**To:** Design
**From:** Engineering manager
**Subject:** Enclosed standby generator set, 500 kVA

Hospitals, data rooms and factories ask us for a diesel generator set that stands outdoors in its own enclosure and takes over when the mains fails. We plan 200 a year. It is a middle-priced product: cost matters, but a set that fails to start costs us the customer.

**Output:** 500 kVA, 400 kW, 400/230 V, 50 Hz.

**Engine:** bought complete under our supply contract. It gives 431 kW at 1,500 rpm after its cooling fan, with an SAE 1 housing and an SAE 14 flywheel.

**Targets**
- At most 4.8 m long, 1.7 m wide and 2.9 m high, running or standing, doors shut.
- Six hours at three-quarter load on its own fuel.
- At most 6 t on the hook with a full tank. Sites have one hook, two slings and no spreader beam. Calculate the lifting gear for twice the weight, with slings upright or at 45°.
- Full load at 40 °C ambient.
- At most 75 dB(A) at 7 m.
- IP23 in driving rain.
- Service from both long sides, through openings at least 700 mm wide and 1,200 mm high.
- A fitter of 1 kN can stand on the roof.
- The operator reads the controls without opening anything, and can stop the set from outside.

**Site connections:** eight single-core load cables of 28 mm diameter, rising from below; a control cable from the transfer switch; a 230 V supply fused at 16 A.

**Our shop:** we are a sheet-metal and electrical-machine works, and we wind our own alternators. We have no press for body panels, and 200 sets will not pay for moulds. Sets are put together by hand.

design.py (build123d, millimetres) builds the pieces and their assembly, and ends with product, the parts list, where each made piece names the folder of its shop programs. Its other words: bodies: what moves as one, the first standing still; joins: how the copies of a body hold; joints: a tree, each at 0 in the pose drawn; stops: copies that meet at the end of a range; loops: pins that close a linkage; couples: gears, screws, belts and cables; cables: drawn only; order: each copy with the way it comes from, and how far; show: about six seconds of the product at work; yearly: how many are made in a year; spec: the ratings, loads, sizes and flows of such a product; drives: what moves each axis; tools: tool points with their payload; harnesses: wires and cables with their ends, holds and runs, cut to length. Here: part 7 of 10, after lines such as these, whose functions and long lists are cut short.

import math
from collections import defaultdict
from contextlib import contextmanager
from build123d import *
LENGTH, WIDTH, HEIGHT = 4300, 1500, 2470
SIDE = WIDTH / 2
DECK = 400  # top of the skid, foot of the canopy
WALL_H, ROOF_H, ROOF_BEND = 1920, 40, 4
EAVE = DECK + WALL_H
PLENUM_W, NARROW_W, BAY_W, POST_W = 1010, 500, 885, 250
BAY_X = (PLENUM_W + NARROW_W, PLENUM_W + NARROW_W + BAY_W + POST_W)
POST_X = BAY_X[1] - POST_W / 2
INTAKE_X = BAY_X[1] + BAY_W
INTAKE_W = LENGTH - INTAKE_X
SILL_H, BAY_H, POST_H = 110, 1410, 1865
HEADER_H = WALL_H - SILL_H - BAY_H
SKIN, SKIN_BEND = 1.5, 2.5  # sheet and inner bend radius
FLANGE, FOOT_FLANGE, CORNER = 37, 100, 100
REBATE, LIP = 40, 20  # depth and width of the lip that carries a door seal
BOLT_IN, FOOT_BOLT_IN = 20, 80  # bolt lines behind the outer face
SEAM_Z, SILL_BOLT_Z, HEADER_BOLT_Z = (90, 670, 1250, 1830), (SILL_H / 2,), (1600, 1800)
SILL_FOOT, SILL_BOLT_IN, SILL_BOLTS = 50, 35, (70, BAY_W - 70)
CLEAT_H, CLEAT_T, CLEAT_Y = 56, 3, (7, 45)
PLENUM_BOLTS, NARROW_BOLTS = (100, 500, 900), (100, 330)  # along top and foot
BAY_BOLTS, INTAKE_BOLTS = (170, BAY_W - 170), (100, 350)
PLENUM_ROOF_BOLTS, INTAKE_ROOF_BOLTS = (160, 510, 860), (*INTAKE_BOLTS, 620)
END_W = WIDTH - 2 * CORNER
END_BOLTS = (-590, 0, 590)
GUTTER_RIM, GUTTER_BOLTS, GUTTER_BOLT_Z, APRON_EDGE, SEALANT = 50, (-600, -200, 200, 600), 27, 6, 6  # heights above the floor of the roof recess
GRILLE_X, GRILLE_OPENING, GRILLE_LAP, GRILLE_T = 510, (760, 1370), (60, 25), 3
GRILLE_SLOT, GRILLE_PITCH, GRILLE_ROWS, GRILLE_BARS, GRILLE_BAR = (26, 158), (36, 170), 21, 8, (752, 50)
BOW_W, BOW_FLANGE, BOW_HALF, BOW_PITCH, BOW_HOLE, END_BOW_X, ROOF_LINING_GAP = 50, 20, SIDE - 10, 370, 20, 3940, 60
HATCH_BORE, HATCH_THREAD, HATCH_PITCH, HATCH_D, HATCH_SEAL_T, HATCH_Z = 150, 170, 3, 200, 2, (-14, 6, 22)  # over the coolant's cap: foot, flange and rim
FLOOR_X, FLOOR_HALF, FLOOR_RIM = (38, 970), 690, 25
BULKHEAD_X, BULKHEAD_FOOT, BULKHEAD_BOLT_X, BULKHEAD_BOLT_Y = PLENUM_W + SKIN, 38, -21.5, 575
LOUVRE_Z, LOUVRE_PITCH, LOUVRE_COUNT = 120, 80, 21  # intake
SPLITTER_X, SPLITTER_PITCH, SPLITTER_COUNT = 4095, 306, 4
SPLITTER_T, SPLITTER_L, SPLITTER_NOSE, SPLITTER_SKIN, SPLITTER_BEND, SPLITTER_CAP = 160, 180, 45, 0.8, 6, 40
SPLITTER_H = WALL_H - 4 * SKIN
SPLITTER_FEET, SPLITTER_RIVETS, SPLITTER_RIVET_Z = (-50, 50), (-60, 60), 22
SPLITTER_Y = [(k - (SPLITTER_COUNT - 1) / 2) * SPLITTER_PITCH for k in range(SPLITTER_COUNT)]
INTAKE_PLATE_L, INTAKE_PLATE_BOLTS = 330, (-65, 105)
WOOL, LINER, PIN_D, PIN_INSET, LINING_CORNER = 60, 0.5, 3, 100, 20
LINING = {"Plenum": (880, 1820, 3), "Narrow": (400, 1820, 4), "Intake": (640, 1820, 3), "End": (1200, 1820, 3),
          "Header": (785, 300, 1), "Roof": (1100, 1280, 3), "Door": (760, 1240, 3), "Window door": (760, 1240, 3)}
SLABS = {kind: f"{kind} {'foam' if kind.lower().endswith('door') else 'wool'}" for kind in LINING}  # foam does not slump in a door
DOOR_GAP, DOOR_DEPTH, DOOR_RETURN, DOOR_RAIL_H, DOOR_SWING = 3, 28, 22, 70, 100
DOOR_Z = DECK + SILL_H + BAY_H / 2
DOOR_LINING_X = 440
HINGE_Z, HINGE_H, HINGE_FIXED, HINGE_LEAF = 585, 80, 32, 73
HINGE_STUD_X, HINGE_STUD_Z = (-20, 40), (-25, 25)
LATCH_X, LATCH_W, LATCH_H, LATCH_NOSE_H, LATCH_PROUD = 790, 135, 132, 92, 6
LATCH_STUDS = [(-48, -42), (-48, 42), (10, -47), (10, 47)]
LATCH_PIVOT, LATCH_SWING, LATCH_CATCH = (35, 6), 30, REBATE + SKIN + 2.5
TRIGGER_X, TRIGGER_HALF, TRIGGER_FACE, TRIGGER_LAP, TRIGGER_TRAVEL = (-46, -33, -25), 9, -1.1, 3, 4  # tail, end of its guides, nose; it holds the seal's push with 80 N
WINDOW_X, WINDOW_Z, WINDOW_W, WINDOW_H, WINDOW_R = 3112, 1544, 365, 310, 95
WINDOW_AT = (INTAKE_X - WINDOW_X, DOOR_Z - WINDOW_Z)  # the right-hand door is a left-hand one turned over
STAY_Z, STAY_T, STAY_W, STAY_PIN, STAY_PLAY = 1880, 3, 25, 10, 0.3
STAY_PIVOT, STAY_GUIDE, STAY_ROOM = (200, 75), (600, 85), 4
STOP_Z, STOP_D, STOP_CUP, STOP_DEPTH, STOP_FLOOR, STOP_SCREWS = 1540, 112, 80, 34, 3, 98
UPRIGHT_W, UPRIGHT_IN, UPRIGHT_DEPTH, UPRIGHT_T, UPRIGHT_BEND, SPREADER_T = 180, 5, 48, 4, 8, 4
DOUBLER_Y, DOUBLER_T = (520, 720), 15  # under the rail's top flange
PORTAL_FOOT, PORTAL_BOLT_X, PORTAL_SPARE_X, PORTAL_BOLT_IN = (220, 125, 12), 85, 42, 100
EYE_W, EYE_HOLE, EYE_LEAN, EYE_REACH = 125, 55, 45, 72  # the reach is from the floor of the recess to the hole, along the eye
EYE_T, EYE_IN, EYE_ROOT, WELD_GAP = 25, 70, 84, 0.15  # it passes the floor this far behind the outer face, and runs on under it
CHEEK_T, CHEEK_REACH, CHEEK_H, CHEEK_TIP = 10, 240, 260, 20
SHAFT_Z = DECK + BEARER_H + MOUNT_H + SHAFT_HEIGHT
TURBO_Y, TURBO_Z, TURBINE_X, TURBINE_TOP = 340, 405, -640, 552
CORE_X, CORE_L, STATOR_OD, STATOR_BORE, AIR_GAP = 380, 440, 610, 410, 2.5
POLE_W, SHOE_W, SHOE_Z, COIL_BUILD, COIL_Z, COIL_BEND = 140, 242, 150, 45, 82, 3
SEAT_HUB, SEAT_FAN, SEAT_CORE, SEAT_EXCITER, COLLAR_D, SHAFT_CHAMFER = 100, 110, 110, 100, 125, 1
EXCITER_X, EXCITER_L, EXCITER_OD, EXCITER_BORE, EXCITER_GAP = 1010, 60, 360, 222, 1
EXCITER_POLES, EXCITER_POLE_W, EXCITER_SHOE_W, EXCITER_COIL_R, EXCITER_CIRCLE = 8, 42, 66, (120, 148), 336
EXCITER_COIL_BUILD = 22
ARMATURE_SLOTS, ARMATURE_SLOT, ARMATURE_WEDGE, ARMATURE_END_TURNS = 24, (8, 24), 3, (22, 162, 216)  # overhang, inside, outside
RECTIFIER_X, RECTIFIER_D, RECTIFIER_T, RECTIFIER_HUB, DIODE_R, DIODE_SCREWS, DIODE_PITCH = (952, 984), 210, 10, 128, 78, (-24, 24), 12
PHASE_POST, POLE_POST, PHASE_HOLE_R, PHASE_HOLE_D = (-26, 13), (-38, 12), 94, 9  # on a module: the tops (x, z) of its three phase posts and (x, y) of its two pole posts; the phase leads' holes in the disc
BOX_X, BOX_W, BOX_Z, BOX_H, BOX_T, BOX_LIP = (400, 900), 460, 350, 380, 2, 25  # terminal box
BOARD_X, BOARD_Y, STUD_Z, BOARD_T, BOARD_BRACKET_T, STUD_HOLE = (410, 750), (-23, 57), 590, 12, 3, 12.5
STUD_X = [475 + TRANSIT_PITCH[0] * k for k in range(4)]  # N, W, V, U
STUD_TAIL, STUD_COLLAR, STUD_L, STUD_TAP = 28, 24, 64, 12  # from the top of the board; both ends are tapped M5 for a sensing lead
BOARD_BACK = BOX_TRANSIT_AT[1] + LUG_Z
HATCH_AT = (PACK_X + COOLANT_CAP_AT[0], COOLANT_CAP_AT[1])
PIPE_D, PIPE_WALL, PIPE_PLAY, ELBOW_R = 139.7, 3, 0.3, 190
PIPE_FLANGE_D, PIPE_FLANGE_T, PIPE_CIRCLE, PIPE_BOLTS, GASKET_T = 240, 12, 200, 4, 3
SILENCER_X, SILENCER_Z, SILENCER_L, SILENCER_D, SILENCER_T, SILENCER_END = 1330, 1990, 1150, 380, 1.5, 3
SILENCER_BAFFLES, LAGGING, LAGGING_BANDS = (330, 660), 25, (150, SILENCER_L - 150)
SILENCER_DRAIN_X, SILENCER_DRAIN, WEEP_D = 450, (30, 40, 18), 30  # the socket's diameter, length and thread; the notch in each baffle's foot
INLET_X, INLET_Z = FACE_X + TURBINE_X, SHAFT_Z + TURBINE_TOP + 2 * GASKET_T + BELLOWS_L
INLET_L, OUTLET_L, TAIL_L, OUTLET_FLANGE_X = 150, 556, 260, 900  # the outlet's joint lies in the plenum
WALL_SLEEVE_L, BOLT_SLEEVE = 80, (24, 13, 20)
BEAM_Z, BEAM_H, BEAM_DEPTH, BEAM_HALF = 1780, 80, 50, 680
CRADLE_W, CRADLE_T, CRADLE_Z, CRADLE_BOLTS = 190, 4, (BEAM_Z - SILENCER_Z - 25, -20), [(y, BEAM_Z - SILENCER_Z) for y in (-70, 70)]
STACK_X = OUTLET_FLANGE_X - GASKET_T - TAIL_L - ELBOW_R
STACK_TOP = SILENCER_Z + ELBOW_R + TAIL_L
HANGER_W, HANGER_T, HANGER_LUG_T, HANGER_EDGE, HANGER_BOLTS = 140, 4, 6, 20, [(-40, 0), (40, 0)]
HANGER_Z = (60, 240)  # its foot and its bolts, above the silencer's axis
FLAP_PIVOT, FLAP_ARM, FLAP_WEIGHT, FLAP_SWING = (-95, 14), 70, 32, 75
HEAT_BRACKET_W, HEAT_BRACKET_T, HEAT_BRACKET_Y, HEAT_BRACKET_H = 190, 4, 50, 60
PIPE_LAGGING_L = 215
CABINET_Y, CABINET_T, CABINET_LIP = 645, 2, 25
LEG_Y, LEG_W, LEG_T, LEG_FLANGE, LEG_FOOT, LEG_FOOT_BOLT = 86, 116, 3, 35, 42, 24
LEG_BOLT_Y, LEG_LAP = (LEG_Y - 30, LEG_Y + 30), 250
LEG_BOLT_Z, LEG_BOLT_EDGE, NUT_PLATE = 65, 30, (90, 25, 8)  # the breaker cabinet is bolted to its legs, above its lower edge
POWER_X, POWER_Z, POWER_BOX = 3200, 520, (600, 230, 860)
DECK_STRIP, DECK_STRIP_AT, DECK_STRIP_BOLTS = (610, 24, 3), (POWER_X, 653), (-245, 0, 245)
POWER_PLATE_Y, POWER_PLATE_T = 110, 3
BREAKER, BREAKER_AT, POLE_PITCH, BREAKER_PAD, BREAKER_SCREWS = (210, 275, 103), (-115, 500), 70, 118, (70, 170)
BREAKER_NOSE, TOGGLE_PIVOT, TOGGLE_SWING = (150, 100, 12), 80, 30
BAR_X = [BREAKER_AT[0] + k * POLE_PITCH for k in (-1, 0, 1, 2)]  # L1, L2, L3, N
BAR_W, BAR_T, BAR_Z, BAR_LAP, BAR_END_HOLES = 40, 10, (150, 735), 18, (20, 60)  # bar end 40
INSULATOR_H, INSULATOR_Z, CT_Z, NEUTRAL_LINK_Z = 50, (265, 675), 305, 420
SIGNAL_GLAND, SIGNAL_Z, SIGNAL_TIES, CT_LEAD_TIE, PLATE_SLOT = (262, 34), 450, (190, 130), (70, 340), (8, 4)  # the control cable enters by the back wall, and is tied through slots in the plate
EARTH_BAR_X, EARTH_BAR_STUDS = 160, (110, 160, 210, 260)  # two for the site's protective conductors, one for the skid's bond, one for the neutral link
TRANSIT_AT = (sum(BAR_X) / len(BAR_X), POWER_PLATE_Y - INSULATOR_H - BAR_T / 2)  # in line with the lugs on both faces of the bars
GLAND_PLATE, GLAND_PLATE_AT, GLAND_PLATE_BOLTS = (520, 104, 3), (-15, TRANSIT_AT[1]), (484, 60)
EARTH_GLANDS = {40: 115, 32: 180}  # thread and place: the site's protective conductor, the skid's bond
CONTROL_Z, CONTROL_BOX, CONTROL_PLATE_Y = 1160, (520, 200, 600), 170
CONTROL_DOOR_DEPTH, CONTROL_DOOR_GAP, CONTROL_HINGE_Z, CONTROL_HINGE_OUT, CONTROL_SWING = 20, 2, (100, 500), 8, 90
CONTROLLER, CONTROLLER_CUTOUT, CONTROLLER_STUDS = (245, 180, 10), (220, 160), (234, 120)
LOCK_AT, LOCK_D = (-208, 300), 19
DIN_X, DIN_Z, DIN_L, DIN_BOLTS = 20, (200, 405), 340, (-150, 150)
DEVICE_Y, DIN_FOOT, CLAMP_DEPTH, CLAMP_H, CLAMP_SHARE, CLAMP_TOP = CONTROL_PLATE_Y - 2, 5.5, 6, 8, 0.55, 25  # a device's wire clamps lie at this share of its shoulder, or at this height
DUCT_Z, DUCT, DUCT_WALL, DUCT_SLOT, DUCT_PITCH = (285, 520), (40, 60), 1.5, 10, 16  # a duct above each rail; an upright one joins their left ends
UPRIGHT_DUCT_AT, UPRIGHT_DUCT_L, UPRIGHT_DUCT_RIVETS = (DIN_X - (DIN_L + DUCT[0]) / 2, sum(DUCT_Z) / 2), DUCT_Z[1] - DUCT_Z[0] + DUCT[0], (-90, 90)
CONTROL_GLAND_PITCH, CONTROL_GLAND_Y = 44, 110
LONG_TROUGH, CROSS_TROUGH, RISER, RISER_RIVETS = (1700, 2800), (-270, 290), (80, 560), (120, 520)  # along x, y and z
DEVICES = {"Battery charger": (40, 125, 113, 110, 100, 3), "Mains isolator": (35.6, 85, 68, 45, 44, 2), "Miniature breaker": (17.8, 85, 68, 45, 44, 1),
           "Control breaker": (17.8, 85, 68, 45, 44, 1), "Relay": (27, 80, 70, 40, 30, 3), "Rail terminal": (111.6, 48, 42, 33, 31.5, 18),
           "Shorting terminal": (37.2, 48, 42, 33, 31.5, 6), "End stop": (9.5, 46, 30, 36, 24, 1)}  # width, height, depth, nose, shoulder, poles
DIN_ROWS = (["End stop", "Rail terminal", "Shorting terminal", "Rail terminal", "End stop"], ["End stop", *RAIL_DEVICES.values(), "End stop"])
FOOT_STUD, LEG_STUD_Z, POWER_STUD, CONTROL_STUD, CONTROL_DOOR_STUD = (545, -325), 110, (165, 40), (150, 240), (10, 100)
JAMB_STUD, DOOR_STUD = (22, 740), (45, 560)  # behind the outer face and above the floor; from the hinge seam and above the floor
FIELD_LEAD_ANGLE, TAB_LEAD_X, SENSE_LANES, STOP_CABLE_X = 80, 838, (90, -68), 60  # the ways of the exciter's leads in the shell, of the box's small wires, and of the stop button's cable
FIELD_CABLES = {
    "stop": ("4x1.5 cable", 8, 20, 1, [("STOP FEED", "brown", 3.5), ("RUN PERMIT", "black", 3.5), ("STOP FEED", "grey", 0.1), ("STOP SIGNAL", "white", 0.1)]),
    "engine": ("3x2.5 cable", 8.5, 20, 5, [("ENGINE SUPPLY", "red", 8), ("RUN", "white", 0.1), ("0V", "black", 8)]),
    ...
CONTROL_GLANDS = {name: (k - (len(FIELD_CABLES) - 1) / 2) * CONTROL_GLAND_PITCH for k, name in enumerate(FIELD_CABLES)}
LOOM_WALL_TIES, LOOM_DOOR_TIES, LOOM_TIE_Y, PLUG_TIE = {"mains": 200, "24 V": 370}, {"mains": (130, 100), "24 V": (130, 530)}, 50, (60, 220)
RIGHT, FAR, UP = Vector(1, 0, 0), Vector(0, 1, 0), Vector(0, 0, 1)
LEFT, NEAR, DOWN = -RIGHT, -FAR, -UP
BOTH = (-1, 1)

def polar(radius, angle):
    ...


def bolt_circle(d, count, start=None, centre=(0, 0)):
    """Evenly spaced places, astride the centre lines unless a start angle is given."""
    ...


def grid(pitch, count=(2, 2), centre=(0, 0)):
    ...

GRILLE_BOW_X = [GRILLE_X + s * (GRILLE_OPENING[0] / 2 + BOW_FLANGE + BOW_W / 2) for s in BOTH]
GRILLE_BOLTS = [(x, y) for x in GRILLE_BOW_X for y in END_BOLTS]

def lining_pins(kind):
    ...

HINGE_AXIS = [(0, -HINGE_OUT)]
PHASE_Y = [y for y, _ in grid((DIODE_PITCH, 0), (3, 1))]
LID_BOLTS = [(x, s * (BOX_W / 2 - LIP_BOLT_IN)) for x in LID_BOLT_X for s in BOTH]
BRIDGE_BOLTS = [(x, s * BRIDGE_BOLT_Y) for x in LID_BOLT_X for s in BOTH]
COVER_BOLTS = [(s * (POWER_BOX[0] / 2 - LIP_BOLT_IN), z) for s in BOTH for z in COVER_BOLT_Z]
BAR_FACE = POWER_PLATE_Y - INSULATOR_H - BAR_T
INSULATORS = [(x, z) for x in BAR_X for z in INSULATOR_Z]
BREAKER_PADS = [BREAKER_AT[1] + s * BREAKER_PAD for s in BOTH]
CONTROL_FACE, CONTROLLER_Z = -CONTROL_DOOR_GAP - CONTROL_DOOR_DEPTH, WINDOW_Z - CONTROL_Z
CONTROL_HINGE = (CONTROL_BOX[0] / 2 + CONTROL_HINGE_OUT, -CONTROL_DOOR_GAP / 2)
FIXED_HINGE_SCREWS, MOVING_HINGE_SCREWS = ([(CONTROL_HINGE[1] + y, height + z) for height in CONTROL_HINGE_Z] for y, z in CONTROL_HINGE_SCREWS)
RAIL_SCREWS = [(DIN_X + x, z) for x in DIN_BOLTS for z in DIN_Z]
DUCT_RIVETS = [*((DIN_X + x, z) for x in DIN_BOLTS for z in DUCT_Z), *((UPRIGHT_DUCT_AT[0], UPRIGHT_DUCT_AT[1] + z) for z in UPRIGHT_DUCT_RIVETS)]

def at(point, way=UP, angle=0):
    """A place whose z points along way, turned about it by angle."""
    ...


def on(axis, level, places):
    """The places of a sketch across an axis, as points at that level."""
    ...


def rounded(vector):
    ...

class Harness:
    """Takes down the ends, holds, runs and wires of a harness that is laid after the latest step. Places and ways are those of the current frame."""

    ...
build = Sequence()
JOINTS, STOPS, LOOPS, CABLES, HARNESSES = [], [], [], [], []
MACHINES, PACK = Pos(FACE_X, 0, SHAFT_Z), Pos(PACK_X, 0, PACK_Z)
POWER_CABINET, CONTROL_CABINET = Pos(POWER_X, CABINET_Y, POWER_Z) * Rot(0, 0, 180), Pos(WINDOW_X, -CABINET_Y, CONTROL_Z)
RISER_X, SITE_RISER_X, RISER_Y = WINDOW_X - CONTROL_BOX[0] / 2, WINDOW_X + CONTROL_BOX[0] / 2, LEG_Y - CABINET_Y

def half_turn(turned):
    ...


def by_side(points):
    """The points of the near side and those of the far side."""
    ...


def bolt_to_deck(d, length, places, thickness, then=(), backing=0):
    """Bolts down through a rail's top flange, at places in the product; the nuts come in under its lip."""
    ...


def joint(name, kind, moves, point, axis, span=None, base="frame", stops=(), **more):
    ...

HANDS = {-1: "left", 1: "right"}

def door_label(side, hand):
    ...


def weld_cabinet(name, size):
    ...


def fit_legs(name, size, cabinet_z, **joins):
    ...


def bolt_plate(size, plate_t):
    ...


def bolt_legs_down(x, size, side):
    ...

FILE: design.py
def fit_breaker_cabinet():
    front, back = POWER_PLATE_Y, POWER_PLATE_Y + POWER_PLATE_T
    with build.within(POWER_CABINET):
        with build.group("breaker cabinet", NEAR, 400):
            walls, bottom = weld_cabinet("Breaker cabinet", POWER_BOX)
            build.earth_stud("breaker cabinet wall", 8, (-POWER_BOX[0] / 2, *POWER_STUD), LEFT, walls)
            build.tie_lugs("Tall tie lug", {"side wall": (POWER_BOX[0] / 2 - CABINET_T, POWER_PLATE_Y - FIELD_CABLES["breaker"][1] / 2, 250)}, LEFT, UP, walls, 30, [NEAR * 200])
            fit_legs("Breaker leg", POWER_BOX, POWER_Z)
            for side in BOTH:
                build.screws("Nut plate", [(side * (POWER_BOX[0] / 2 - CABINET_T), LEG_Y, LEG_BOLT_Z)], LEFT * side, 2 * CABINET_LIP, [NEAR * 200])
                build.bolts(8, 16, [(side * (POWER_BOX[0] / 2 + LEG_T), y, LEG_BOLT_Z) for y in LEG_BOLT_Y], RIGHT * side)
                build.clinch(walls, on("Y", CABINET_T, [place for place in COVER_BOLTS if place[0] * side > 0]), FAR, [LEFT * side * 30])
            build.clinch(bottom, on("Z", CABINET_T, grid(GLAND_PLATE_BOLTS, centre=GLAND_PLATE_AT)), UP, [UP * CABINET_LIP])
            build.gland("signal gland", 25, *on("Y", POWER_BOX[1], [SIGNAL_GLAND]), FAR, CABINET_T, [LEFT * 50 + UP * 50, NEAR * 250])
            with build.group("breaker plate", NEAR, 300):
                build.put("Breaker plate")
                with build.within(at(on("Y", front, [BREAKER_AT])[0], NEAR)):
                    pair = build.place("Breaker") + build.place("Breaker toggle", Pos(0, 0, TOGGLE_PIVOT) * Rot(TOGGLE_SWING / 2, 0, 0), "toggle")
                    build.step(pair, UP, 100)
                    joint("breaker", "hinge", "toggle", (0, 0, TOGGLE_PIVOT), LEFT, [0, TOGGLE_SWING], stops=[pair, pair], holds_by=pair)
                    build.bolts(6, 50, on("Z", 38, grid(BREAKER_SCREWS)), UP, 38 + POWER_PLATE_T, "Cap screw")
                build.screws("Bar insulator", on("Y", front, INSULATORS), NEAR, 150)
                build.bolts(10, 16, on("Y", back, INSULATORS), FAR)
                build.put("Line bar", [Pos(x, BAR_FACE, 0) for x in BAR_X[:3]], NEAR)
                for phase, x in enumerate(BAR_X[:3], 1):
                    with build.group(f"load bar L{phase}", NEAR, 150):
                        build.put("Current transformer", Pos(x, BAR_FACE + BAR_T / 2, CT_Z), UP, 120, clamp=build.put("Load bar", Pos(x, BAR_FACE, 0)))
                build.put("Neutral bar", Pos(BAR_X[3], BAR_FACE, 0), NEAR)
                build.bolts(10, 25, on("Y", BAR_FACE, INSULATORS), NEAR)
                build.sprung_bolts(10, 25, on("Y", BAR_FACE, [(x, z) for x in BAR_X[:3] for z in BREAKER_PADS]), NEAR)
                build.put("Earth bar", Pos(EARTH_BAR_X, front - BAR_T, 0), NEAR)
                bolts = build.bolts(10, 35, [(EARTH_BAR_X, back, z) for z in EARTH_BAR_STUDS], FAR, BAR_T + POWER_PLATE_T)  # the nuts are in front
                build.studs.update({f"bar {k}": (bolt, build.frame * at((EARTH_BAR_X, front - BAR_T, z), NEAR), 10) for k, (bolt, z) in enumerate(zip(bolts, EARTH_BAR_STUDS), 1)})
                wire_neutral_link()
            bolt_plate(POWER_BOX, POWER_PLATE_T)
            with build.group("gland plate", DOWN, 150), build.within(Pos(*GLAND_PLATE_AT)):
                build.put("Gland plate")
                build.transit((TRANSIT_AT[0] - GLAND_PLATE_AT[0], 0, -GLAND_PLATE[2]), DOWN, GLAND_PLATE[2])
                for thread, x in EARTH_GLANDS.items():
                    build.gland(f"earth gland M{thread}", thread, (x - GLAND_PLATE_AT[0], 0, -GLAND_PLATE[2]), DOWN, GLAND_PLATE[2])
            build.bolts(6, 12, on("Z", -GLAND_PLATE[2], grid(GLAND_PLATE_BOLTS, centre=GLAND_PLATE_AT)), DOWN)
    bolt_legs_down(POWER_X, POWER_BOX, 1)
    with build.within(Pos(*DECK_STRIP_AT, DECK)):
        build.put("Deck strip", way=FAR)
        build.bolts(6, 12, [(x, 0, DECK_STRIP[2]) for x in DECK_STRIP_BOLTS], UP)


def rail_row(row):
    """Name, copy and middle of each device on a rail."""
    names = DIN_ROWS[row]
    widths = [DEVICES[name][0] for name in names]
    return [(name, f"{name}-{names[:k + 1].count(name)}", DIN_X + sum(widths[:k]) + (widths[k] - sum(widths)) / 2) for k, name in enumerate(names)]


def fit_control_cabinet():
    wall, leg_back = CONTROL_BOX[0] / 2 - CABINET_T, LEG_Y + LEG_W / 2
    ducts, upright = [at((DIN_X, CONTROL_PLATE_Y, z), NEAR) for z in DUCT_Z], at(*on("Y", CONTROL_PLATE_Y, [UPRIGHT_DUCT_AT]), NEAR, 90)
    with build.within(CONTROL_CABINET):
        with build.group("control cabinet", NEAR, 400):
            walls, _ = weld_cabinet("Control cabinet", CONTROL_BOX)
            legs = fit_legs("Control leg", CONTROL_BOX, CONTROL_Z, weld=walls)
            for side, leg in zip(BOTH, legs):
                build.tie_lugs("Tie lug", {f"{HANDS[side]} leg": (side * (CONTROL_BOX[0] / 2 + 20), leg_back, -85)}, FAR, RIGHT, leg)
            build.earth_stud("leg", 8, (CONTROL_BOX[0] / 2 + 20, LEG_Y - LEG_W / 2, DECK + LEG_STUD_Z - CONTROL_Z), NEAR, legs[1])
            build.earth_stud("cabinet", 6, (wall, *CONTROL_STUD), LEFT, walls, [LEFT * 30, NEAR * 200])
            build.tie_lugs("Tall tie lug", {f"{name} wall": (wall, LOOM_TIE_Y, z) for name, z in LOOM_WALL_TIES.items()}, LEFT, UP, walls, 30, [NEAR * 200])
            build.clinch(walls, on("X", wall, FIXED_HINGE_SCREWS), LEFT, [LEFT * 2 * CABINET_LIP, NEAR * 100], d=4)
            with build.group("control plate", NEAR, 300):
                build.put("Control plate")
                rails = build.put("DIN rail", [at((DIN_X, CONTROL_PLATE_Y, z), NEAR) for z in DIN_Z], NEAR)
                bodies = build.put("Wire duct", ducts, NEAR) + build.put("Upright duct", upright, NEAR)
                build.bolts(5, 10, on("Y", CONTROL_PLATE_Y - 1, RAIL_SCREWS), NEAR, 1 + CABINET_T, "Pan screw")
                build.screws("Blind rivet", on("Y", CONTROL_PLATE_Y - 1, DUCT_RIVETS), NEAR, DUCT[1] + 10)
                for row, z in enumerate(DIN_Z):
                    for name, _, x in rail_row(row):
                        build.put(name, at((x, DEVICE_Y, z), NEAR), RIGHT, DIN_L, clamp=[rails[row]] if name == "End stop" else [])
                panels = wire_control_plate()
                for cover, spot, duct in zip(("Duct cover", "Duct cover", "Upright duct cover"), (*ducts, upright), bodies):
                    build.put(cover, spot, NEAR, 20, snap=[duct])
            bolt_plate(CONTROL_BOX, CABINET_T)
            fitted = build.latest()
            build.earth_nut("cabinet", [LEFT * 15, NEAR * 200])
            for name, x in CONTROL_GLANDS.items():
                build.gland(name, FIELD_CABLES[name][2], (x, CONTROL_GLAND_Y, 0), DOWN, CABINET_T, [NEAR * 200])
            with build.group("control door", RIGHT, 20, [NEAR * 150]), build.within(body="control door"):
                door = build.put("Control door", Pos(0, CONTROL_FACE, 0))
                build.tie_lugs("Tall tie lug", {f"{name} door": (x, CONTROL_FACE + SKIN, z) for name, (x, z) in LOOM_DOOR_TIES.items()}, FAR, RIGHT, door)
                build.tie_lugs("Tall tie lug", {"plugs": (PLUG_TIE[0], CONTROL_FACE + SKIN, PLUG_TIE[1])}, FAR, UP, door)
                build.earth_stud("door", 6, *on("Y", CONTROL_FACE + SKIN, [CONTROL_DOOR_STUD]), FAR, door)
                build.earth_nut("door")
                for z in CONTROL_HINGE_Z:
                    pin, sleeve = build.place("Cabinet hinge pin", Pos(*CONTROL_HINGE, z), "frame"), build.place("Cabinet hinge sleeve", Pos(*CONTROL_HINGE, z))
                    build.step(pin + sleeve, RIGHT, 30)
                build.bolts(4, 8, on("X", CONTROL_BOX[0] / 2 - SKIN, MOVING_HINGE_SCREWS), LEFT, kind="Pan screw")
                with build.within(at((0, CONTROL_FACE, CONTROLLER_Z), NEAR)):
                    build.put("Controller")
                    build.nuts(4, on("Z", -SKIN, grid(CONTROLLER_STUDS)), DOWN)
                with build.within(at(on("Y", CONTROL_FACE, [LOCK_AT])[0], NEAR)):
                    lock = build.place("Cabinet lock") + build.place("Cabinet lock plug", body="cabinet lock")
                    build.step(lock, UP, 40)
                    build.put("Cabinet lock nut", way=DOWN)
                    with build.within(body="cabinet lock"):
                        build.put("Cabinet lock cam", way=DOWN)
                        build.bolts(4, 8, [(0, 0, CONTROL_FACE - CABINET_T - 3)], DOWN, kind="Pan screw")
                    joint("cabinet lock", "hinge", "cabinet lock", (0, 0, 0), UP, [0, 90], "control door", holds_by=lock)
            build.bolts(4, 16, on("X", CONTROL_HINGE[0], FIXED_HINGE_SCREWS), RIGHT, kind="Pan screw")
            wire_control_door(panels, fitted)
            joint("control door", "hinge", "control door", (*CONTROL_HINGE, 0), UP, [0, CONTROL_SWING], stops=[None, pin + sleeve], after={"cabinet lock": 90, "near right trigger": TRIGGER_TRAVEL, "near right latch": LATCH_SWING, "near right door": DOOR_SWING}, holds_by="hand")
    bolt_legs_down(WINDOW_X, CONTROL_BOX, -1)
    for leg, way in ((RISER_X, RIGHT), (SITE_RISER_X, LEFT)):
        with build.within(at((leg, RISER_Y, DECK), way, 90 * way.X)):
            build.put("Riser trough", travel=50)
            build.screws("Riser rivet", [(x, 0, SKIN) for x in RISER_RIVETS], UP, 10)


def fit_covers():
    """The terminal box and the breaker cabinet are shut once they are wired."""
    top = BOX_Z + BOX_H
    with build.within(MACHINES):
        build.put("Box lid", Pos(0, 0, top))
        build.put("Box lid", Pos(sum(BOX_X), 0, top) * half_turn(True))
        build.bolts(6, 12, on("Z", top + SKIN, LID_BOLTS + BRIDGE_BOLTS), UP)
    with build.within(POWER_CABINET):
        build.put("Breaker cover", way=NEAR)
        build.bolts(6, 12, on("Y", -CABINET_T, COVER_BOLTS), NEAR)

def fit_silencer():
    turbine, stack = SHAFT_Z + TURBINE_TOP, GASKET_T + PIPE_FLANGE_T
    circle, outlet = bolt_circle(PIPE_CIRCLE, PIPE_BOLTS), OUTLET_FLANGE_X - SILENCER_X
    with build.within(Pos(INLET_X, TURBO_Y, 0)):
        build.put("Exhaust gasket", Pos(0, 0, turbine), UP, 300)
        build.put("Exhaust bellows", Pos(0, 0, turbine + GASKET_T), UP, 300)
        build.screws("Bolt sleeve", on("Z", turbine + stack, circle[2:]), UP, 10, [NEAR * 60])  # the longer bolts keep their stretch when hot
        build.hot_bolts(50, on("Z", turbine + stack + BOLT_SLEEVE[2], circle[2:]), UP, then=[NEAR * 60])
        with build.group("heat guard", FAR, 150), build.within(Pos(0, 0, turbine + stack)):
            build.put("Heat guard bracket", way=NEAR, weld=build.put("Heat guard"))  # spot welds
        build.screws("Bolt sleeve", on("Z", turbine + stack + HEAT_BRACKET_T, circle[:2]), UP, 10, [FAR * 55])
        build.hot_bolts(55, on("Z", turbine + stack + HEAT_BRACKET_T + BOLT_SLEEVE[2], circle[:2]), UP, then=[FAR * 55])
        build.put("Exhaust gasket", Pos(0, 0, INLET_Z - GASKET_T))
    with build.group("silencer", UP, 400), build.within(Pos(SILENCER_X, TURBO_Y, SILENCER_Z)):
        shell = build.put("Silencer shell")
        for x, way, angle in zip(SILENCER_BAFFLES, (LEFT, RIGHT), (-90, 90)):
            build.put("Silencer baffle", at((x, 0, 0), RIGHT, angle), way, 520, weld=shell)
        front = build.put("Silencer front", at((0, 0, 0), LEFT), LEFT, weld=shell)
        back = build.put("Silencer back", at((SILENCER_L, 0, 0), RIGHT), RIGHT, weld=shell)
        for name, mouth, way, holder in (("Silencer inlet", at((INLET_X - SILENCER_X, 0, INLET_Z - SILENCER_Z)), DOWN, shell), ("Silencer outlet", at((outlet, 0, 0), RIGHT), LEFT, front)):
            build.put("Exhaust flange", mouth, way, weld=build.put(name, mouth, way, 200, weld=holder))
        build.put("Silencer hanger", Pos(SILENCER_L + SILENCER_END, 0, HANGER_Z[1]), RIGHT, weld=back)
        with build.within(at((SILENCER_DRAIN_X, 0, SILENCER_T - SILENCER_D / 2), DOWN)):
            build.put("Silencer drain", weld=shell)
            build.put("Silencer plug", Pos(0, 0, SILENCER_DRAIN[1]), travel=15)
        lagging = build.put("Silencer lagging", way="wound", clamp=shell)
        build.put("Lagging band", [at((x, 0, 0), RIGHT) for x in LAGGING_BANDS], "opened", clamp=lagging)
        halves = [build.put("Pipe lagging", Pos(-10, 0, 0) * Rot(angle, 0, 0), way, clamp=["Silencer outlet-1"])[0] for angle, way in ((0, UP), (180, DOWN))]  # the band draws them shut
        build.put("Pipe lagging band", at((-PIPE_LAGGING_L / 2, 0, 0), RIGHT, 90), "opened", clamp=halves)
    with build.within(Pos(INLET_X, TURBO_Y, 0)):
        for side, own in by_side(circle):  # the far ones come in over the heat guard
            build.hot_bolts(45, on("Z", INLET_Z - stack, own), DOWN, stack + PIPE_FLANGE_T, then=[FAR * 55, UP * 60, FAR * 150] * (side > 0))


def wall_frame(x, side, z=DECK):
    """On a side wall's outer face, with y inward."""
    return Pos(x, side * SIDE, z) * half_turn(side > 0)


def fit_portal():
    web, sling = UPRIGHT_IN + UPRIGHT_T, Vector(0, *polar(1, 90 - EYE_LEAN))
    lug = Pos(SILENCER_X + SILENCER_L + SILENCER_END + HANGER_T + GASKET_T, TURBO_Y, SILENCER_Z + HANGER_Z[1])
    with build.group("portal", UP, 1900):
        spreader = build.put("Spreader", Pos(POST_X, 0, DECK + POST_H))
        build.put("Hanger lug", lug, DOWN, weld=spreader)
        for side in BOTH:
            with build.within(wall_frame(POST_X, side)):
                with build.group(f"portal leg {(side + 3) // 2}", -sling, 200):
                    upright = build.put("Portal upright")
                    cheeks = build.put("Portal cheek", [Pos(s * (EYE_W + CHEEK_T) / 2, 0, 0) for s in BOTH], FAR, weld=upright + spreader)
                    build.put("Lifting eye", Pos(sling * EYE_REACH + (0, EYE_IN, POST_H)) * Rot(90 - EYE_LEAN, 0, 0), sling, 200, weld=cheeks + spreader)
                    for hand in BOTH:
                        build.put("Post cleat", Pos(0, 0, *SILL_BOLT_Z) * Rot(0, 90 - 90 * hand, 0), RIGHT * hand, weld=upright)
                    foot = build.put("Portal foot", way=DOWN, weld=upright)
                    gusset = build.put("Portal gusset", Pos(0, web, PORTAL_FOOT[2]), FAR, 150, weld=upright + foot)
                    cover = build.put("Portal cover", way=FAR, travel=CHEEK_REACH, weld=upright + foot + gusset + cheeks)
                    if side < 0:
                        build.tie_lugs("Tie lug", {f"portal {k}": (STOP_CABLE_X, UPRIGHT_DEPTH + UPRIGHT_T, z) for k, z in enumerate((200, 600, 1000), 1)}, FAR, UP, cover)
        for hand in BOTH:
            rim = POST_X + hand * (POST_W / 2 + SKIN + SPREADER_T)
            build.clinch(spreader, [(rim, y, DECK + POST_H + GUTTER_BOLT_Z) for y in GUTTER_BOLTS], RIGHT * hand)
    bolt_to_deck(16, 60, grid((2 * PORTAL_BOLT_X, WIDTH - 2 * PORTAL_BOLT_IN), centre=(POST_X, 0)), PORTAL_FOOT[2], [UP * 60], DOUBLER_T)
    with build.within(lug):
        build.put("Hanger pad", way=NEAR, travel=2 * HANGER_W)
        build.hot_bolts(30, on("X", HANGER_LUG_T, HANGER_BOLTS), RIGHT, HANGER_LUG_T + GASKET_T + HANGER_T)


def fit_bulkhead():
    front, web, sleeve = OUTLET_FLANGE_X - GASKET_T, BULKHEAD_X - BEAM_DEPTH, at((BULKHEAD_X + SKIN, TURBO_Y, SILENCER_Z), RIGHT)
    with build.group("bulkhead", LEFT, 250):
        sheet = build.put("Bulkhead", Pos(BULKHEAD_X, 0, DECK))
        build.put("Bulkhead sleeve", sleeve, RIGHT, weld=sheet)
        build.put("Flashing", Pos(BULKHEAD_X, 0, DECK), LEFT, weld=sheet)  # seam weld
        with build.group("bulkhead beam", LEFT, 100):
            beam = build.put("Bulkhead beam", Pos(BULKHEAD_X, 0, BEAM_Z), weld=sheet)  # stitch welds
            build.clinch(beam, [(web + SKIN, TURBO_Y + y, BEAM_Z) for y, _ in CRADLE_BOLTS], RIGHT)
    bolt_to_deck(8, 16, [(BULKHEAD_X + BULKHEAD_BOLT_X, s * BULKHEAD_BOLT_Y) for s in BOTH], SKIN, [LEFT * 80])
    build.put("Sleeve lagging", sleeve, "wound", clamp=["Silencer outlet-1"])
    with build.within(Pos(0, TURBO_Y, SILENCER_Z)):
        build.put("Exhaust cradle", Pos(web, 0, 0), DOWN, PIPE_FLANGE_D / 2, [LEFT * 150])
        build.bolts(6, 12, on("X", web - CRADLE_T, CRADLE_BOLTS), LEFT)
        build.put("Exhaust gasket", at((front, 0, 0), RIGHT), LEFT)
        with build.group("stack", LEFT, 100):
            elbow = build.put("Exhaust elbow", Pos(STACK_X, 0, 0))
            build.put("Tail pipe", Pos(STACK_X, 0, ELBOW_R), weld=elbow)
            build.put("Exhaust flange", at((front, 0, 0), LEFT), RIGHT, weld=build.put("Tail pipe", at((front, 0, 0), LEFT), RIGHT, weld=elbow))
        for side, points in by_side(on("X", front - PIPE_FLANGE_T, bolt_circle(PIPE_CIRCLE, PIPE_BOLTS))):
            build.hot_bolts(45, points, LEFT, 2 * PIPE_FLANGE_T + GASKET_T, [FAR * side * PIPE_D])


def fit_lining(kind, sheet, middle, way=FAR):
    with build.within(at(middle, way)):
        build.put("Lining pin", [Pos(*pin) for pin in lining_pins(kind)], weld=sheet)  # projection welds, before the sheet is coated
        build.put(SLABS[kind])
        build.put(f"{kind} liner", Pos(0, 0, WOOL))


def fit_panel(kind, x, side, lining_x):
    name = f"Far {kind.lower()} panel" if side > 0 else f"{kind} panel"
    with build.group(name.lower(), FAR * side, 200), build.within(Pos(x, side * SIDE, DECK)):
        panel = build.put(name)
        if kind != "Plenum":
            hand, jamb = (1, SKIN) if kind == "Intake" else (-1, NARROW_W - SKIN)
            build.earth_stud(f"{door_label(side, hand)} jamb", 6, (jamb, -side * JAMB_STUD[0], JAMB_STUD[1] - DECK), RIGHT * hand, panel, [NEAR * side * 100])
        fit_lining(kind, panel, (lining_x, -side * SKIN, WALL_H / 2), NEAR * side)


def fit_stop_button():
    with build.within(at((0, 0, STOP_Z - DECK), NEAR)):
        build.put("Stop shroud")
        build.bolts(4, 12, on("Z", 4, bolt_circle(STOP_SCREWS, 4)), UP, 4 + SKIN, "Pan screw")
        with build.within(Pos(0, 0, -STOP_DEPTH)):
            pair = build.place("Stop body") + build.place("Stop head", body="stop button")
            build.step(pair, UP, 60)
            build.put("Stop nut", Pos(0, 0, 2 - STOP_FLOOR), DOWN)
            build.put("Stop contacts", way=DOWN)
            joint("emergency stop", "slide", "stop button", (0, 0, 39), DOWN, [0, 5], stops=[None, pair], holds_by=pair)


def fit_wall(side):
    label, out, inward = "far" if side > 0 else "near", FAR * side, NEAR * side * REBATE
    seam, foot = side * (SIDE - BOLT_IN), side * (SIDE - FOOT_BOLT_IN)
    fit_panel("Plenum", 0, side, PLENUM_W / 2 + 5)
    fit_panel("Narrow", PLENUM_W, side, NARROW_W / 2)
    bolt_to_deck(8, 16, [(PLENUM_W + x, foot) for x in NARROW_BOLTS], SKIN)
    fit_panel("Intake", INTAKE_X, side, INTAKE_W / 2 - 15)
    bolt_to_deck(8, 16, [(INTAKE_X + x, foot) for x in INTAKE_BOLTS], SKIN, [inward])
    with build.group(f"{label} post", out, 200), build.within(wall_frame(POST_X, side)):
        build.put(f"{label.title()} post", Pos(-POST_W / 2, 0, 0))
        if side < 0:
            fit_stop_button()
    for x, hand in zip(BAY_X, BOTH):
        build.put("Sill", wall_frame(x + BAY_W / 2, side) * Pos(-BAY_W / 2, 0, 0), out, 200)
        with build.within(wall_frame(x + BAY_W / 2, side)):
            with build.group(f"{label} {HANDS[hand]} header", NEAR, 200):
                header = build.put("Header", Pos(-BAY_W / 2, 0, SILL_H + BAY_H))
                build.put("Header bracket", Pos(-side * hand * (BAY_W / 2 - STAY_GUIDE[0]), 0, STAY_Z + STAY_ROOM / 2 - DECK), FAR, weld=header)
                fit_lining("Header", header, (0, SKIN, WALL_H - HEADER_H / 2))
        for edge, way in ((x + SKIN, RIGHT), (x + BAY_W - SKIN, LEFT)):
            cleat = CLEAT_T if way.X == hand else 0  # at the post
            for heights, backing, way_in in ((SILL_BOLT_Z, cleat, [inward, UP * SILL_H * 2]), (HEADER_BOLT_Z, 0, [inward * 2])):
                build.bolts(8, 20 if backing else 16, [(edge, seam, DECK + z) for z in heights], way, 2 * SKIN + backing, then=[*way_in, way * 40], nuts_then=[inward, way * 40])
        bolt_to_deck(8, 16, [(x + along, side * (SIDE - SILL_BOLT_IN)) for along in SILL_BOLTS], SKIN, [inward, UP * SILL_H * 2])
    build.bolts(8, 16, [(PLENUM_W - SKIN, seam, DECK + z) for z in SEAM_Z], LEFT, 3 * SKIN, then=[inward * 3], nuts_then=[inward])


def fit_splitters():
    with build.group("splitters", FAR, 1500), build.within(Pos(SPLITTER_X, 0, DECK + 2 * SKIN)):
        build.put("Intake plate", Pos(0, 0, -SKIN))
        for number, y in enumerate(SPLITTER_Y, 1):
            with build.group(f"splitter {number}", UP, 100), build.within(Pos(0, y, 0)):
                build.put("Splitter skin")
                for z, inward in ((0, UP), (SPLITTER_H, DOWN)):
                    build.put("Splitter cap", at((0, 0, z), inward), NEAR)
                build.put("Splitter wool", Pos(0, 0, SKIN), NEAR, 150)
                build.put("Splitter skin", half_turn(True), NEAR)
                for side in BOTH:
                    build.screws("Skin rivet", [(x, side * SPLITTER_T / 2, z) for x in SPLITTER_RIVETS for z in (SPLITTER_RIVET_Z, SPLITTER_H - SPLITTER_RIVET_Z)], FAR * side, 10)
        build.put("Intake plate", at((0, 0, SPLITTER_H + SKIN), DOWN))
        for z, way in ((-SKIN, DOWN), (SPLITTER_H + SKIN, UP)):
            build.screws("Blind rivet", [(x, y, z) for x in SPLITTER_FEET for y in SPLITTER_Y], way, 10)


def fit_walls():
    fit_wall(-1)
    build.put("Plenum floor", Pos(0, 0, DECK + SKIN), FAR, 1500)
    fit_splitters()
    fit_wall(1)
    edges = [s * (SIDE - FOOT_BOLT_IN) for s in BOTH]
    plates = [SPLITTER_X + x for x in INTAKE_PLATE_BOLTS]
    bolt_to_deck(8, 20, [(PLENUM_BOLTS[2], y) for y in edges], 2 * SKIN)
    for places, z, way in ((PLENUM_BOLTS[:2], DECK, DOWN), (plates, DECK, DOWN), (plates, EAVE, UP)):
        for side, y in zip(BOTH, edges):
            build.bolts(8, 16, [(x, y, z) for x in places], way, 2 * SKIN, nuts_then=[-way * FLOOR_RIM, NEAR * side * WOOL])
    for name, frame in (("End wall", Pos(0, END_W / 2, DECK) * Rot(0, 0, -90)), ("Intake wall", Pos(LENGTH, -END_W / 2, DECK) * Rot(0, 0, 90))):
        with build.within(frame):
            with build.group(name.lower(), NEAR, 200):
                wall = build.put(name)
                if name == "End wall":
                    fit_lining("End", wall, (END_W / 2, SKIN, WALL_H / 2))
                else:
                    for k in range(LOUVRE_COUNT):
                        build.put("Louvre blade", Pos(END_W / 2, SKIN, LOUVRE_Z + (LOUVRE_COUNT - 1 - k) * LOUVRE_PITCH), FAR, 30, weld=wall)  # spot welds
            for x, way in ((SKIN, RIGHT), (END_W - SKIN, LEFT)):
                build.bolts(8, 16, [(x, BOLT_IN, z) for z in SEAM_Z], way, 2 * SKIN, then=[FAR * 450], nuts_then=[FAR * 450, way * 40])


def fit_roof(name, end, hand, rows):
    """rows: the bolts along an eave, with how far they lie from the door by which they come in; None in the plenum, where they come through the roof."""
    trough, eave = POST_X + hand * POST_W / 2, SIDE - BOLT_IN
    gable, drop = [(end - hand * BOLT_IN, y) for y in END_BOLTS], DOWN * (HEADER_H + 50)
    middle = trough + hand * (LINING["Roof"][0] / 2 + ROOF_LINING_GAP)
    bows = ([END_BOW_X] if hand > 0 else GRILLE_BOW_X) + [middle + s * BOW_PITCH / 2 for s in BOTH]
    with build.group(name.lower(), UP, 300):
        roof = build.put(name, Pos(end, 0, EAVE) * half_turn(hand > 0))
        build.put("Roof bow", [Pos(x, 0, EAVE) for x in bows], LEFT * hand, POST_X, weld=roof)  # stitch welds
        if hand < 0:
            build.clinch(roof, on("Z", EAVE + ROOF_H - SKIN, GRILLE_BOLTS), DOWN, [DOWN * ROOF_H])
        for side in BOTH:
            build.clinch(roof, [(start + x, side * eave, EAVE + SKIN) for start, places, _ in rows for x in places], UP, [NEAR * side * FLANGE])
        with build.group(f"{name.lower()} gable", RIGHT * hand, 100):
            build.clinch(build.put("Roof gable", Pos(end, 0, EAVE) * half_turn(hand > 0), weld=roof), on("Z", EAVE + SKIN, gable), UP, [LEFT * hand * FLANGE])
        build.put("Roof apron", Pos(trough, 0, EAVE) * half_turn(hand > 0), LEFT * hand, weld=roof)
        fit_lining("Roof", roof, (middle, 0, EAVE + ROOF_H - SKIN), DOWN)
        if hand < 0:
            with build.within(Pos(*HATCH_AT, EAVE + ROOF_H)):
                build.step(build.place("Hatch ring") + build.place("Hatch seal"), UP, 50)
                build.put("Hatch nut", way=DOWN)
                build.put("Hatch cap", Pos(0, 0, HATCH_Z[2]))
    for side in BOTH:
        for start, places, reach in rows:
            way_in = [NEAR * side * 130] if reach is None else [DOWN * 20, NEAR * side * (WOOL + 5), drop, RIGHT * reach]
            build.bolts(6, 12, [(start + x, side * eave, EAVE - SKIN) for x in places], DOWN, then=way_in)
    build.bolts(6, 12, on("Z", EAVE - SKIN, gable), DOWN, then=[DOWN * 30, LEFT * 850, drop] if hand > 0 else [RIGHT * 130])
    build.bolts(6, 12, [(trough, y, DECK + POST_H + GUTTER_BOLT_Z) for y in GUTTER_BOLTS], LEFT * hand, then=[UP * 150])
    build.put("Corner sealant", [wall_frame(trough - hand * SEALANT / 2, side, DECK + POST_H) for side in BOTH], "poured", glue=["Spreader-1"])


def fit_roofs():
    fit_roof("Engine roof", 0, -1, [(0, PLENUM_ROOF_BOLTS, None), (PLENUM_W, NARROW_BOLTS, 480), (BAY_X[0], BAY_BOLTS, 0)])
    fit_roof("Alternator roof", LENGTH, 1, [(BAY_X[1], BAY_BOLTS, 0), (INTAKE_X, INTAKE_ROOF_BOLTS, -750)])
    with build.group("roof grille", UP, 200), build.within(Pos(0, 0, EAVE + ROOF_H)):
        bars = [Pos(*place) for place in grid(GRILLE_PITCH, (1, GRILLE_BARS), (GRILLE_X, 0))]
        build.put("Grille bar", bars, DOWN, weld=build.put("Roof grille"))  # stitch welds
    build.bolts(6, 12, on("Z", EAVE + ROOF_H + GRILLE_T, GRILLE_BOLTS), UP)
    with build.within(Pos(STACK_X, TURBO_Y, STACK_TOP)):
        pair = build.place("Rain cap collar") + build.place("Rain flap", body="rain flap")
        build.step(pair, UP, 100)
        build.join(pair[:1], ["Tail pipe-1"], "clamp")
        joint("rain flap", "hinge", "rain flap", (FLAP_PIVOT[0], 0, FLAP_PIVOT[1]), NEAR, [0, FLAP_SWING], stops=[[pair[1], "Tail pipe-1"], pair], holds_by="load")


def fit_door(side, hand):
    """A door's frame has x toward its latch and y inward; z points down where that makes it a left-hand door turned over."""
    label = door_label(side, hand)
    door_name, latch_name, trigger_name, stay_name = (f"{label} {part}" for part in ("door", "latch", "trigger", "stay"))
    hinge_x, number = POST_X + hand * (POST_W / 2 + BAY_W), side + 1 + (hand + 3) // 2
    frame = Plane((hinge_x, side * SIDE, DOOR_Z), x_dir=(-hand, 0, 0), z_dir=(0, 0, side * hand)).location
    pivot, guide = (Vector(hinge_x - hand * x, side * (SIDE - y), STAY_Z) for x, y in (STAY_PIVOT, STAY_GUIDE))
    seal = build.put("Door seal", frame * Pos(BAY_W / 2, 0, 0), "wound", clamp=[f"Sill-{number}", f"Header-{number}"])  # pushed on from the roll, round all four lips
    studs = [s * HINGE_Z + z for s in BOTH for z in HINGE_STUD_Z]
    with build.group(door_name, FAR * side, 200), build.within(body=door_name):
        kind = "Window door" if label == "near right" else "Door"
        door = build.put(kind, frame)
        rails = build.put("Door rail", [frame * Pos(BAY_W / 2, 0, 0) * Rot(0, angle, 0) for angle in (0, 180)[::side * hand]], NEAR * side, weld=door)
        build.put("Door bracket", wall_frame(pivot.X, side, STAY_Z - STAY_ROOM / 2), NEAR * side, weld=rails[:1])
        build.earth_stud(door_name, 6, (hinge_x - hand * DOOR_STUD[0], side * (SIDE - DOOR_DEPTH), DOOR_STUD[1]), NEAR * side, rails[1:])
        build.earth_nut(door_name)
        with build.within(frame):
            fit_lining(kind, door, (DOOR_LINING_X, SKIN, 0))
            if kind == "Window door":
                gasket = build.put("Window gasket", Pos(WINDOW_AT[0], 0, WINDOW_AT[1]), "wound", clamp=door)
                build.put("Window pane", Pos(WINDOW_AT[0], 0, WINDOW_AT[1]), NEAR, 30, clamp=gasket)
            for z in (-HINGE_Z, HINGE_Z):
                hinge = build.place("Hinge base", Pos(0, 0, z), "frame") + build.place("Hinge leaf", Pos(0, 0, z))
                build.step(hinge, NEAR, 30)
            build.nuts(6, [(HINGE_STUD_X[1], SKIN, z) for z in studs], FAR)
            latch = build.place("Latch case", Pos(LATCH_X, 0, 0)) + build.place("Latch handle", Pos(LATCH_X, 0, 0), latch_name)
            trigger = latch[:1] + build.place("Latch trigger", Pos(LATCH_X, 0, 0), trigger_name)
            build.step(latch + trigger[1:], NEAR, 60)
            build.nuts(5, [(LATCH_X + x, SKIN, z) for x, z in LATCH_STUDS], FAR)
    reach, inside = guide - pivot, [NEAR * side * 30, DOWN * 60, FAR * side * 400]
    wire_door(label, Vector(hinge_x, side * SIDE, 0), LEFT * hand, NEAR * side)
    with build.opened([door_name, latch_name, trigger_name], FAR * side * BAY_W):
        build.earth_nut(f"{label} jamb", [NEAR * side * 55, UP * 100, LEFT * hand * 80, NEAR * side * -250])
        with build.within(frame):
            build.nuts(6, [(HINGE_STUD_X[0], SKIN, z) for z in studs], FAR, WOOL, [RIGHT * 100, NEAR * 200])
        with build.within(frame, latch_name):
            build.put("Latch pawl", Pos(LATCH_X, 0, 0), FAR, 20, [LEFT * 50, NEAR * 200])
        with build.within(body=stay_name):
            stay = build.put("Door stay", Pos(pivot) * Rot(0, 0, math.degrees(math.atan2(reach.Y, reach.X))), NEAR * side, 50, inside)
        for body, point, way in ((door_name, pivot, UP), ("frame", guide, DOWN)):
            with build.within(body=body):
                pin = build.screws("Stay pin", [point - way * STAY_ROOM / 2], way, 20, inside)
                build.nuts(6, [point - way * (STAY_ROOM / 2 + STAY_T)], -way, then=inside)
    with build.within(frame):
        joint(door_name, "hinge", door_name, (*HINGE_AXIS[0], 0), DOWN, [0, DOOR_SWING], stops=[door + seal, stay + pin], after={trigger_name: TRIGGER_TRAVEL, latch_name: LATCH_SWING}, holds_by="hand")
        joint(latch_name, "hinge", latch_name, (LATCH_X + LATCH_PIVOT[0], LATCH_PIVOT[1], 0), UP, [0, LATCH_SWING], door_name, [latch, latch], after={trigger_name: TRIGGER_TRAVEL}, holds_by=latch)
        joint(trigger_name, "slide", trigger_name, (LATCH_X + TRIGGER_X[1], TRIGGER_FACE, 0), LEFT, [0, TRIGGER_TRAVEL], door_name, [trigger, trigger], holds_by=trigger)
    joint(stay_name, "hinge", stay_name, pivot, UP, base=door_name)
    LOOPS.append({"between": [stay_name, "frame"], "type": "slot", "at": rounded(guide), "axis": [0, 0, 1], "along": rounded(reach.normalized())})


# ================================================================ wiring: alternator
def bundle(*diameters):
    return 1.2 * math.hypot(*diameters)


def wire_rotor():
    """Three phases from the armature to each half of the bridge; its two poles to the varistor and the field, whose four coils are in series."""
    loom, face, shaft = Harness("Rotor leads"), RECTIFIER_X[1] - RECTIFIER_T, SEAT_CORE / 2 - 2
    post_x, field = face + POLE_POST[0], "16 mm2 silicone white"

    def coil_end(name, k, y, by):
        """An end on the slope at the foot of a coil, and a point that stands off it."""
        with build.within(Rot(90 * k, 0, 0)):
            slope, out = Vector(CORE_X + CORE_L + 26, y, COIL_Z + 17), Vector(1, 0, -1).normalized()
            return loom.end(name, f"Field coil-{k + 1}", by, slope, out), (slope + out * 26).rotate(Axis.X, 90 * k)

    for number, (side, pole, coil, coil_y) in enumerate(((1, "plus", 2, 0), (-1, "minus", 3, 45)), 1):
        module, net = f"Diode module-{number}", f"FIELD {pole.upper()}"
        with build.within(Rot(120 * side, 0, 0)):
            for phase, y in zip("UVW", PHASE_Y):
                root = loom.end(f"{pole} {phase} root", "Armature winding-1", "lead", (EXCITER_X - ARMATURE_END_TURNS[0], y, PHASE_HOLE_R), LEFT)
                ring = loom.end(f"{pole} {phase}", module, "ring M4", (face + PHASE_POST[0], y, DIODE_R + PHASE_POST[1]), RIGHT, UP, fitted_in_place=True)
                loom.lead(f"ARMATURE {phase}", "6 mm2 silicone white", 46, root, ring)
            lane = Vector(0, *polar(shaft + 4, 90 + 45 * side))
            ring = loom.end(pole, module, "ring M5", (post_x, -side * POLE_POST[1], DIODE_R), (0, -side, -1), LEFT)
            tape = loom.hold(f"{pole} tape", lane + RIGHT * 888, RIGHT, by="tape", on="Shaft-1")
            post, seat = Vector(post_x, side * POLE_POST[1], DIODE_R), Vector(post_x, *polar(shaft + 2.5, 90 - 60 * side))
            start = loom.end(f"{pole} guard", module, "ring M5", post, seat - post, LEFT)
            middle = loom.hold(f"{pole} guard tape", seat + LEFT * 2, RIGHT.cross(seat), by="tape", on="Shaft-1")
        lane, seat, post = lane.rotate(Axis.X, 120 * side), seat.rotate(Axis.X, 120 * side), Vector(post_x, -side * POLE_POST[1], DIODE_R)
        loom.lead(net, "2.5 mm2 silicone white", 1, start, middle, loom.end(f"varistor {pole}", "Varistor module-1", "ring M5", post, seat - post, LEFT))
        tail, off = coil_end(f"{pole} coil", coil, coil_y, "lead")
        corner = Vector(post_x - 4, -side * 41, 49).rotate(Axis.X, 120 * side)
        loom.lead(net, field, 80, ring, corner, lane + RIGHT * 904, tape, lane + RIGHT * 870, off, tail)
    for k in (3, 0, 1):  # brazed links
        (start, up), (end, down) = coil_end(f"coil {k + 1} out", k, -45, "weld"), coil_end(f"coil {(k + 1) % 4 + 1} in", (k + 1) % 4, 45, "weld")
        loom.lead(f"FIELD LINK {k + 1}", field, 80, start, up, down, end)


def exciter_coil_end(loom, name, k, side, by):
    """An end on the front of a coil, and a point that stands off it."""
    point = Vector(EXCITER_X - EXCITER_COIL_BUILD, side * 12, EXCITER_COIL_R[1] - 8).rotate(Axis.X, 360 * k / EXCITER_POLES)
    return loom.end(name, f"Exciter coil-{k + 1}", by, point, LEFT), point + LEFT * 14


def wire_exciter_field():
    """Its eight coils are in series."""
    loom = Harness("Exciter links")
    for k in range(EXCITER_POLES - 1):
        (start, up), (end, down) = exciter_coil_end(loom, f"coil {k + 1} out", k, -1, "weld"), exciter_coil_end(loom, f"coil {k + 2} in", k + 1, 1, "weld")
        loom.lead(f"EXCITER LINK {k + 1}", "1.5 mm2 silicone white", 3.5, start, up, down, end)


def stud_tip(k, tail=False):
    return Vector(STUD_X[k], BOARD_BACK - BOARD_T + (STUD_TAIL if tail else -STUD_L), STUD_Z)
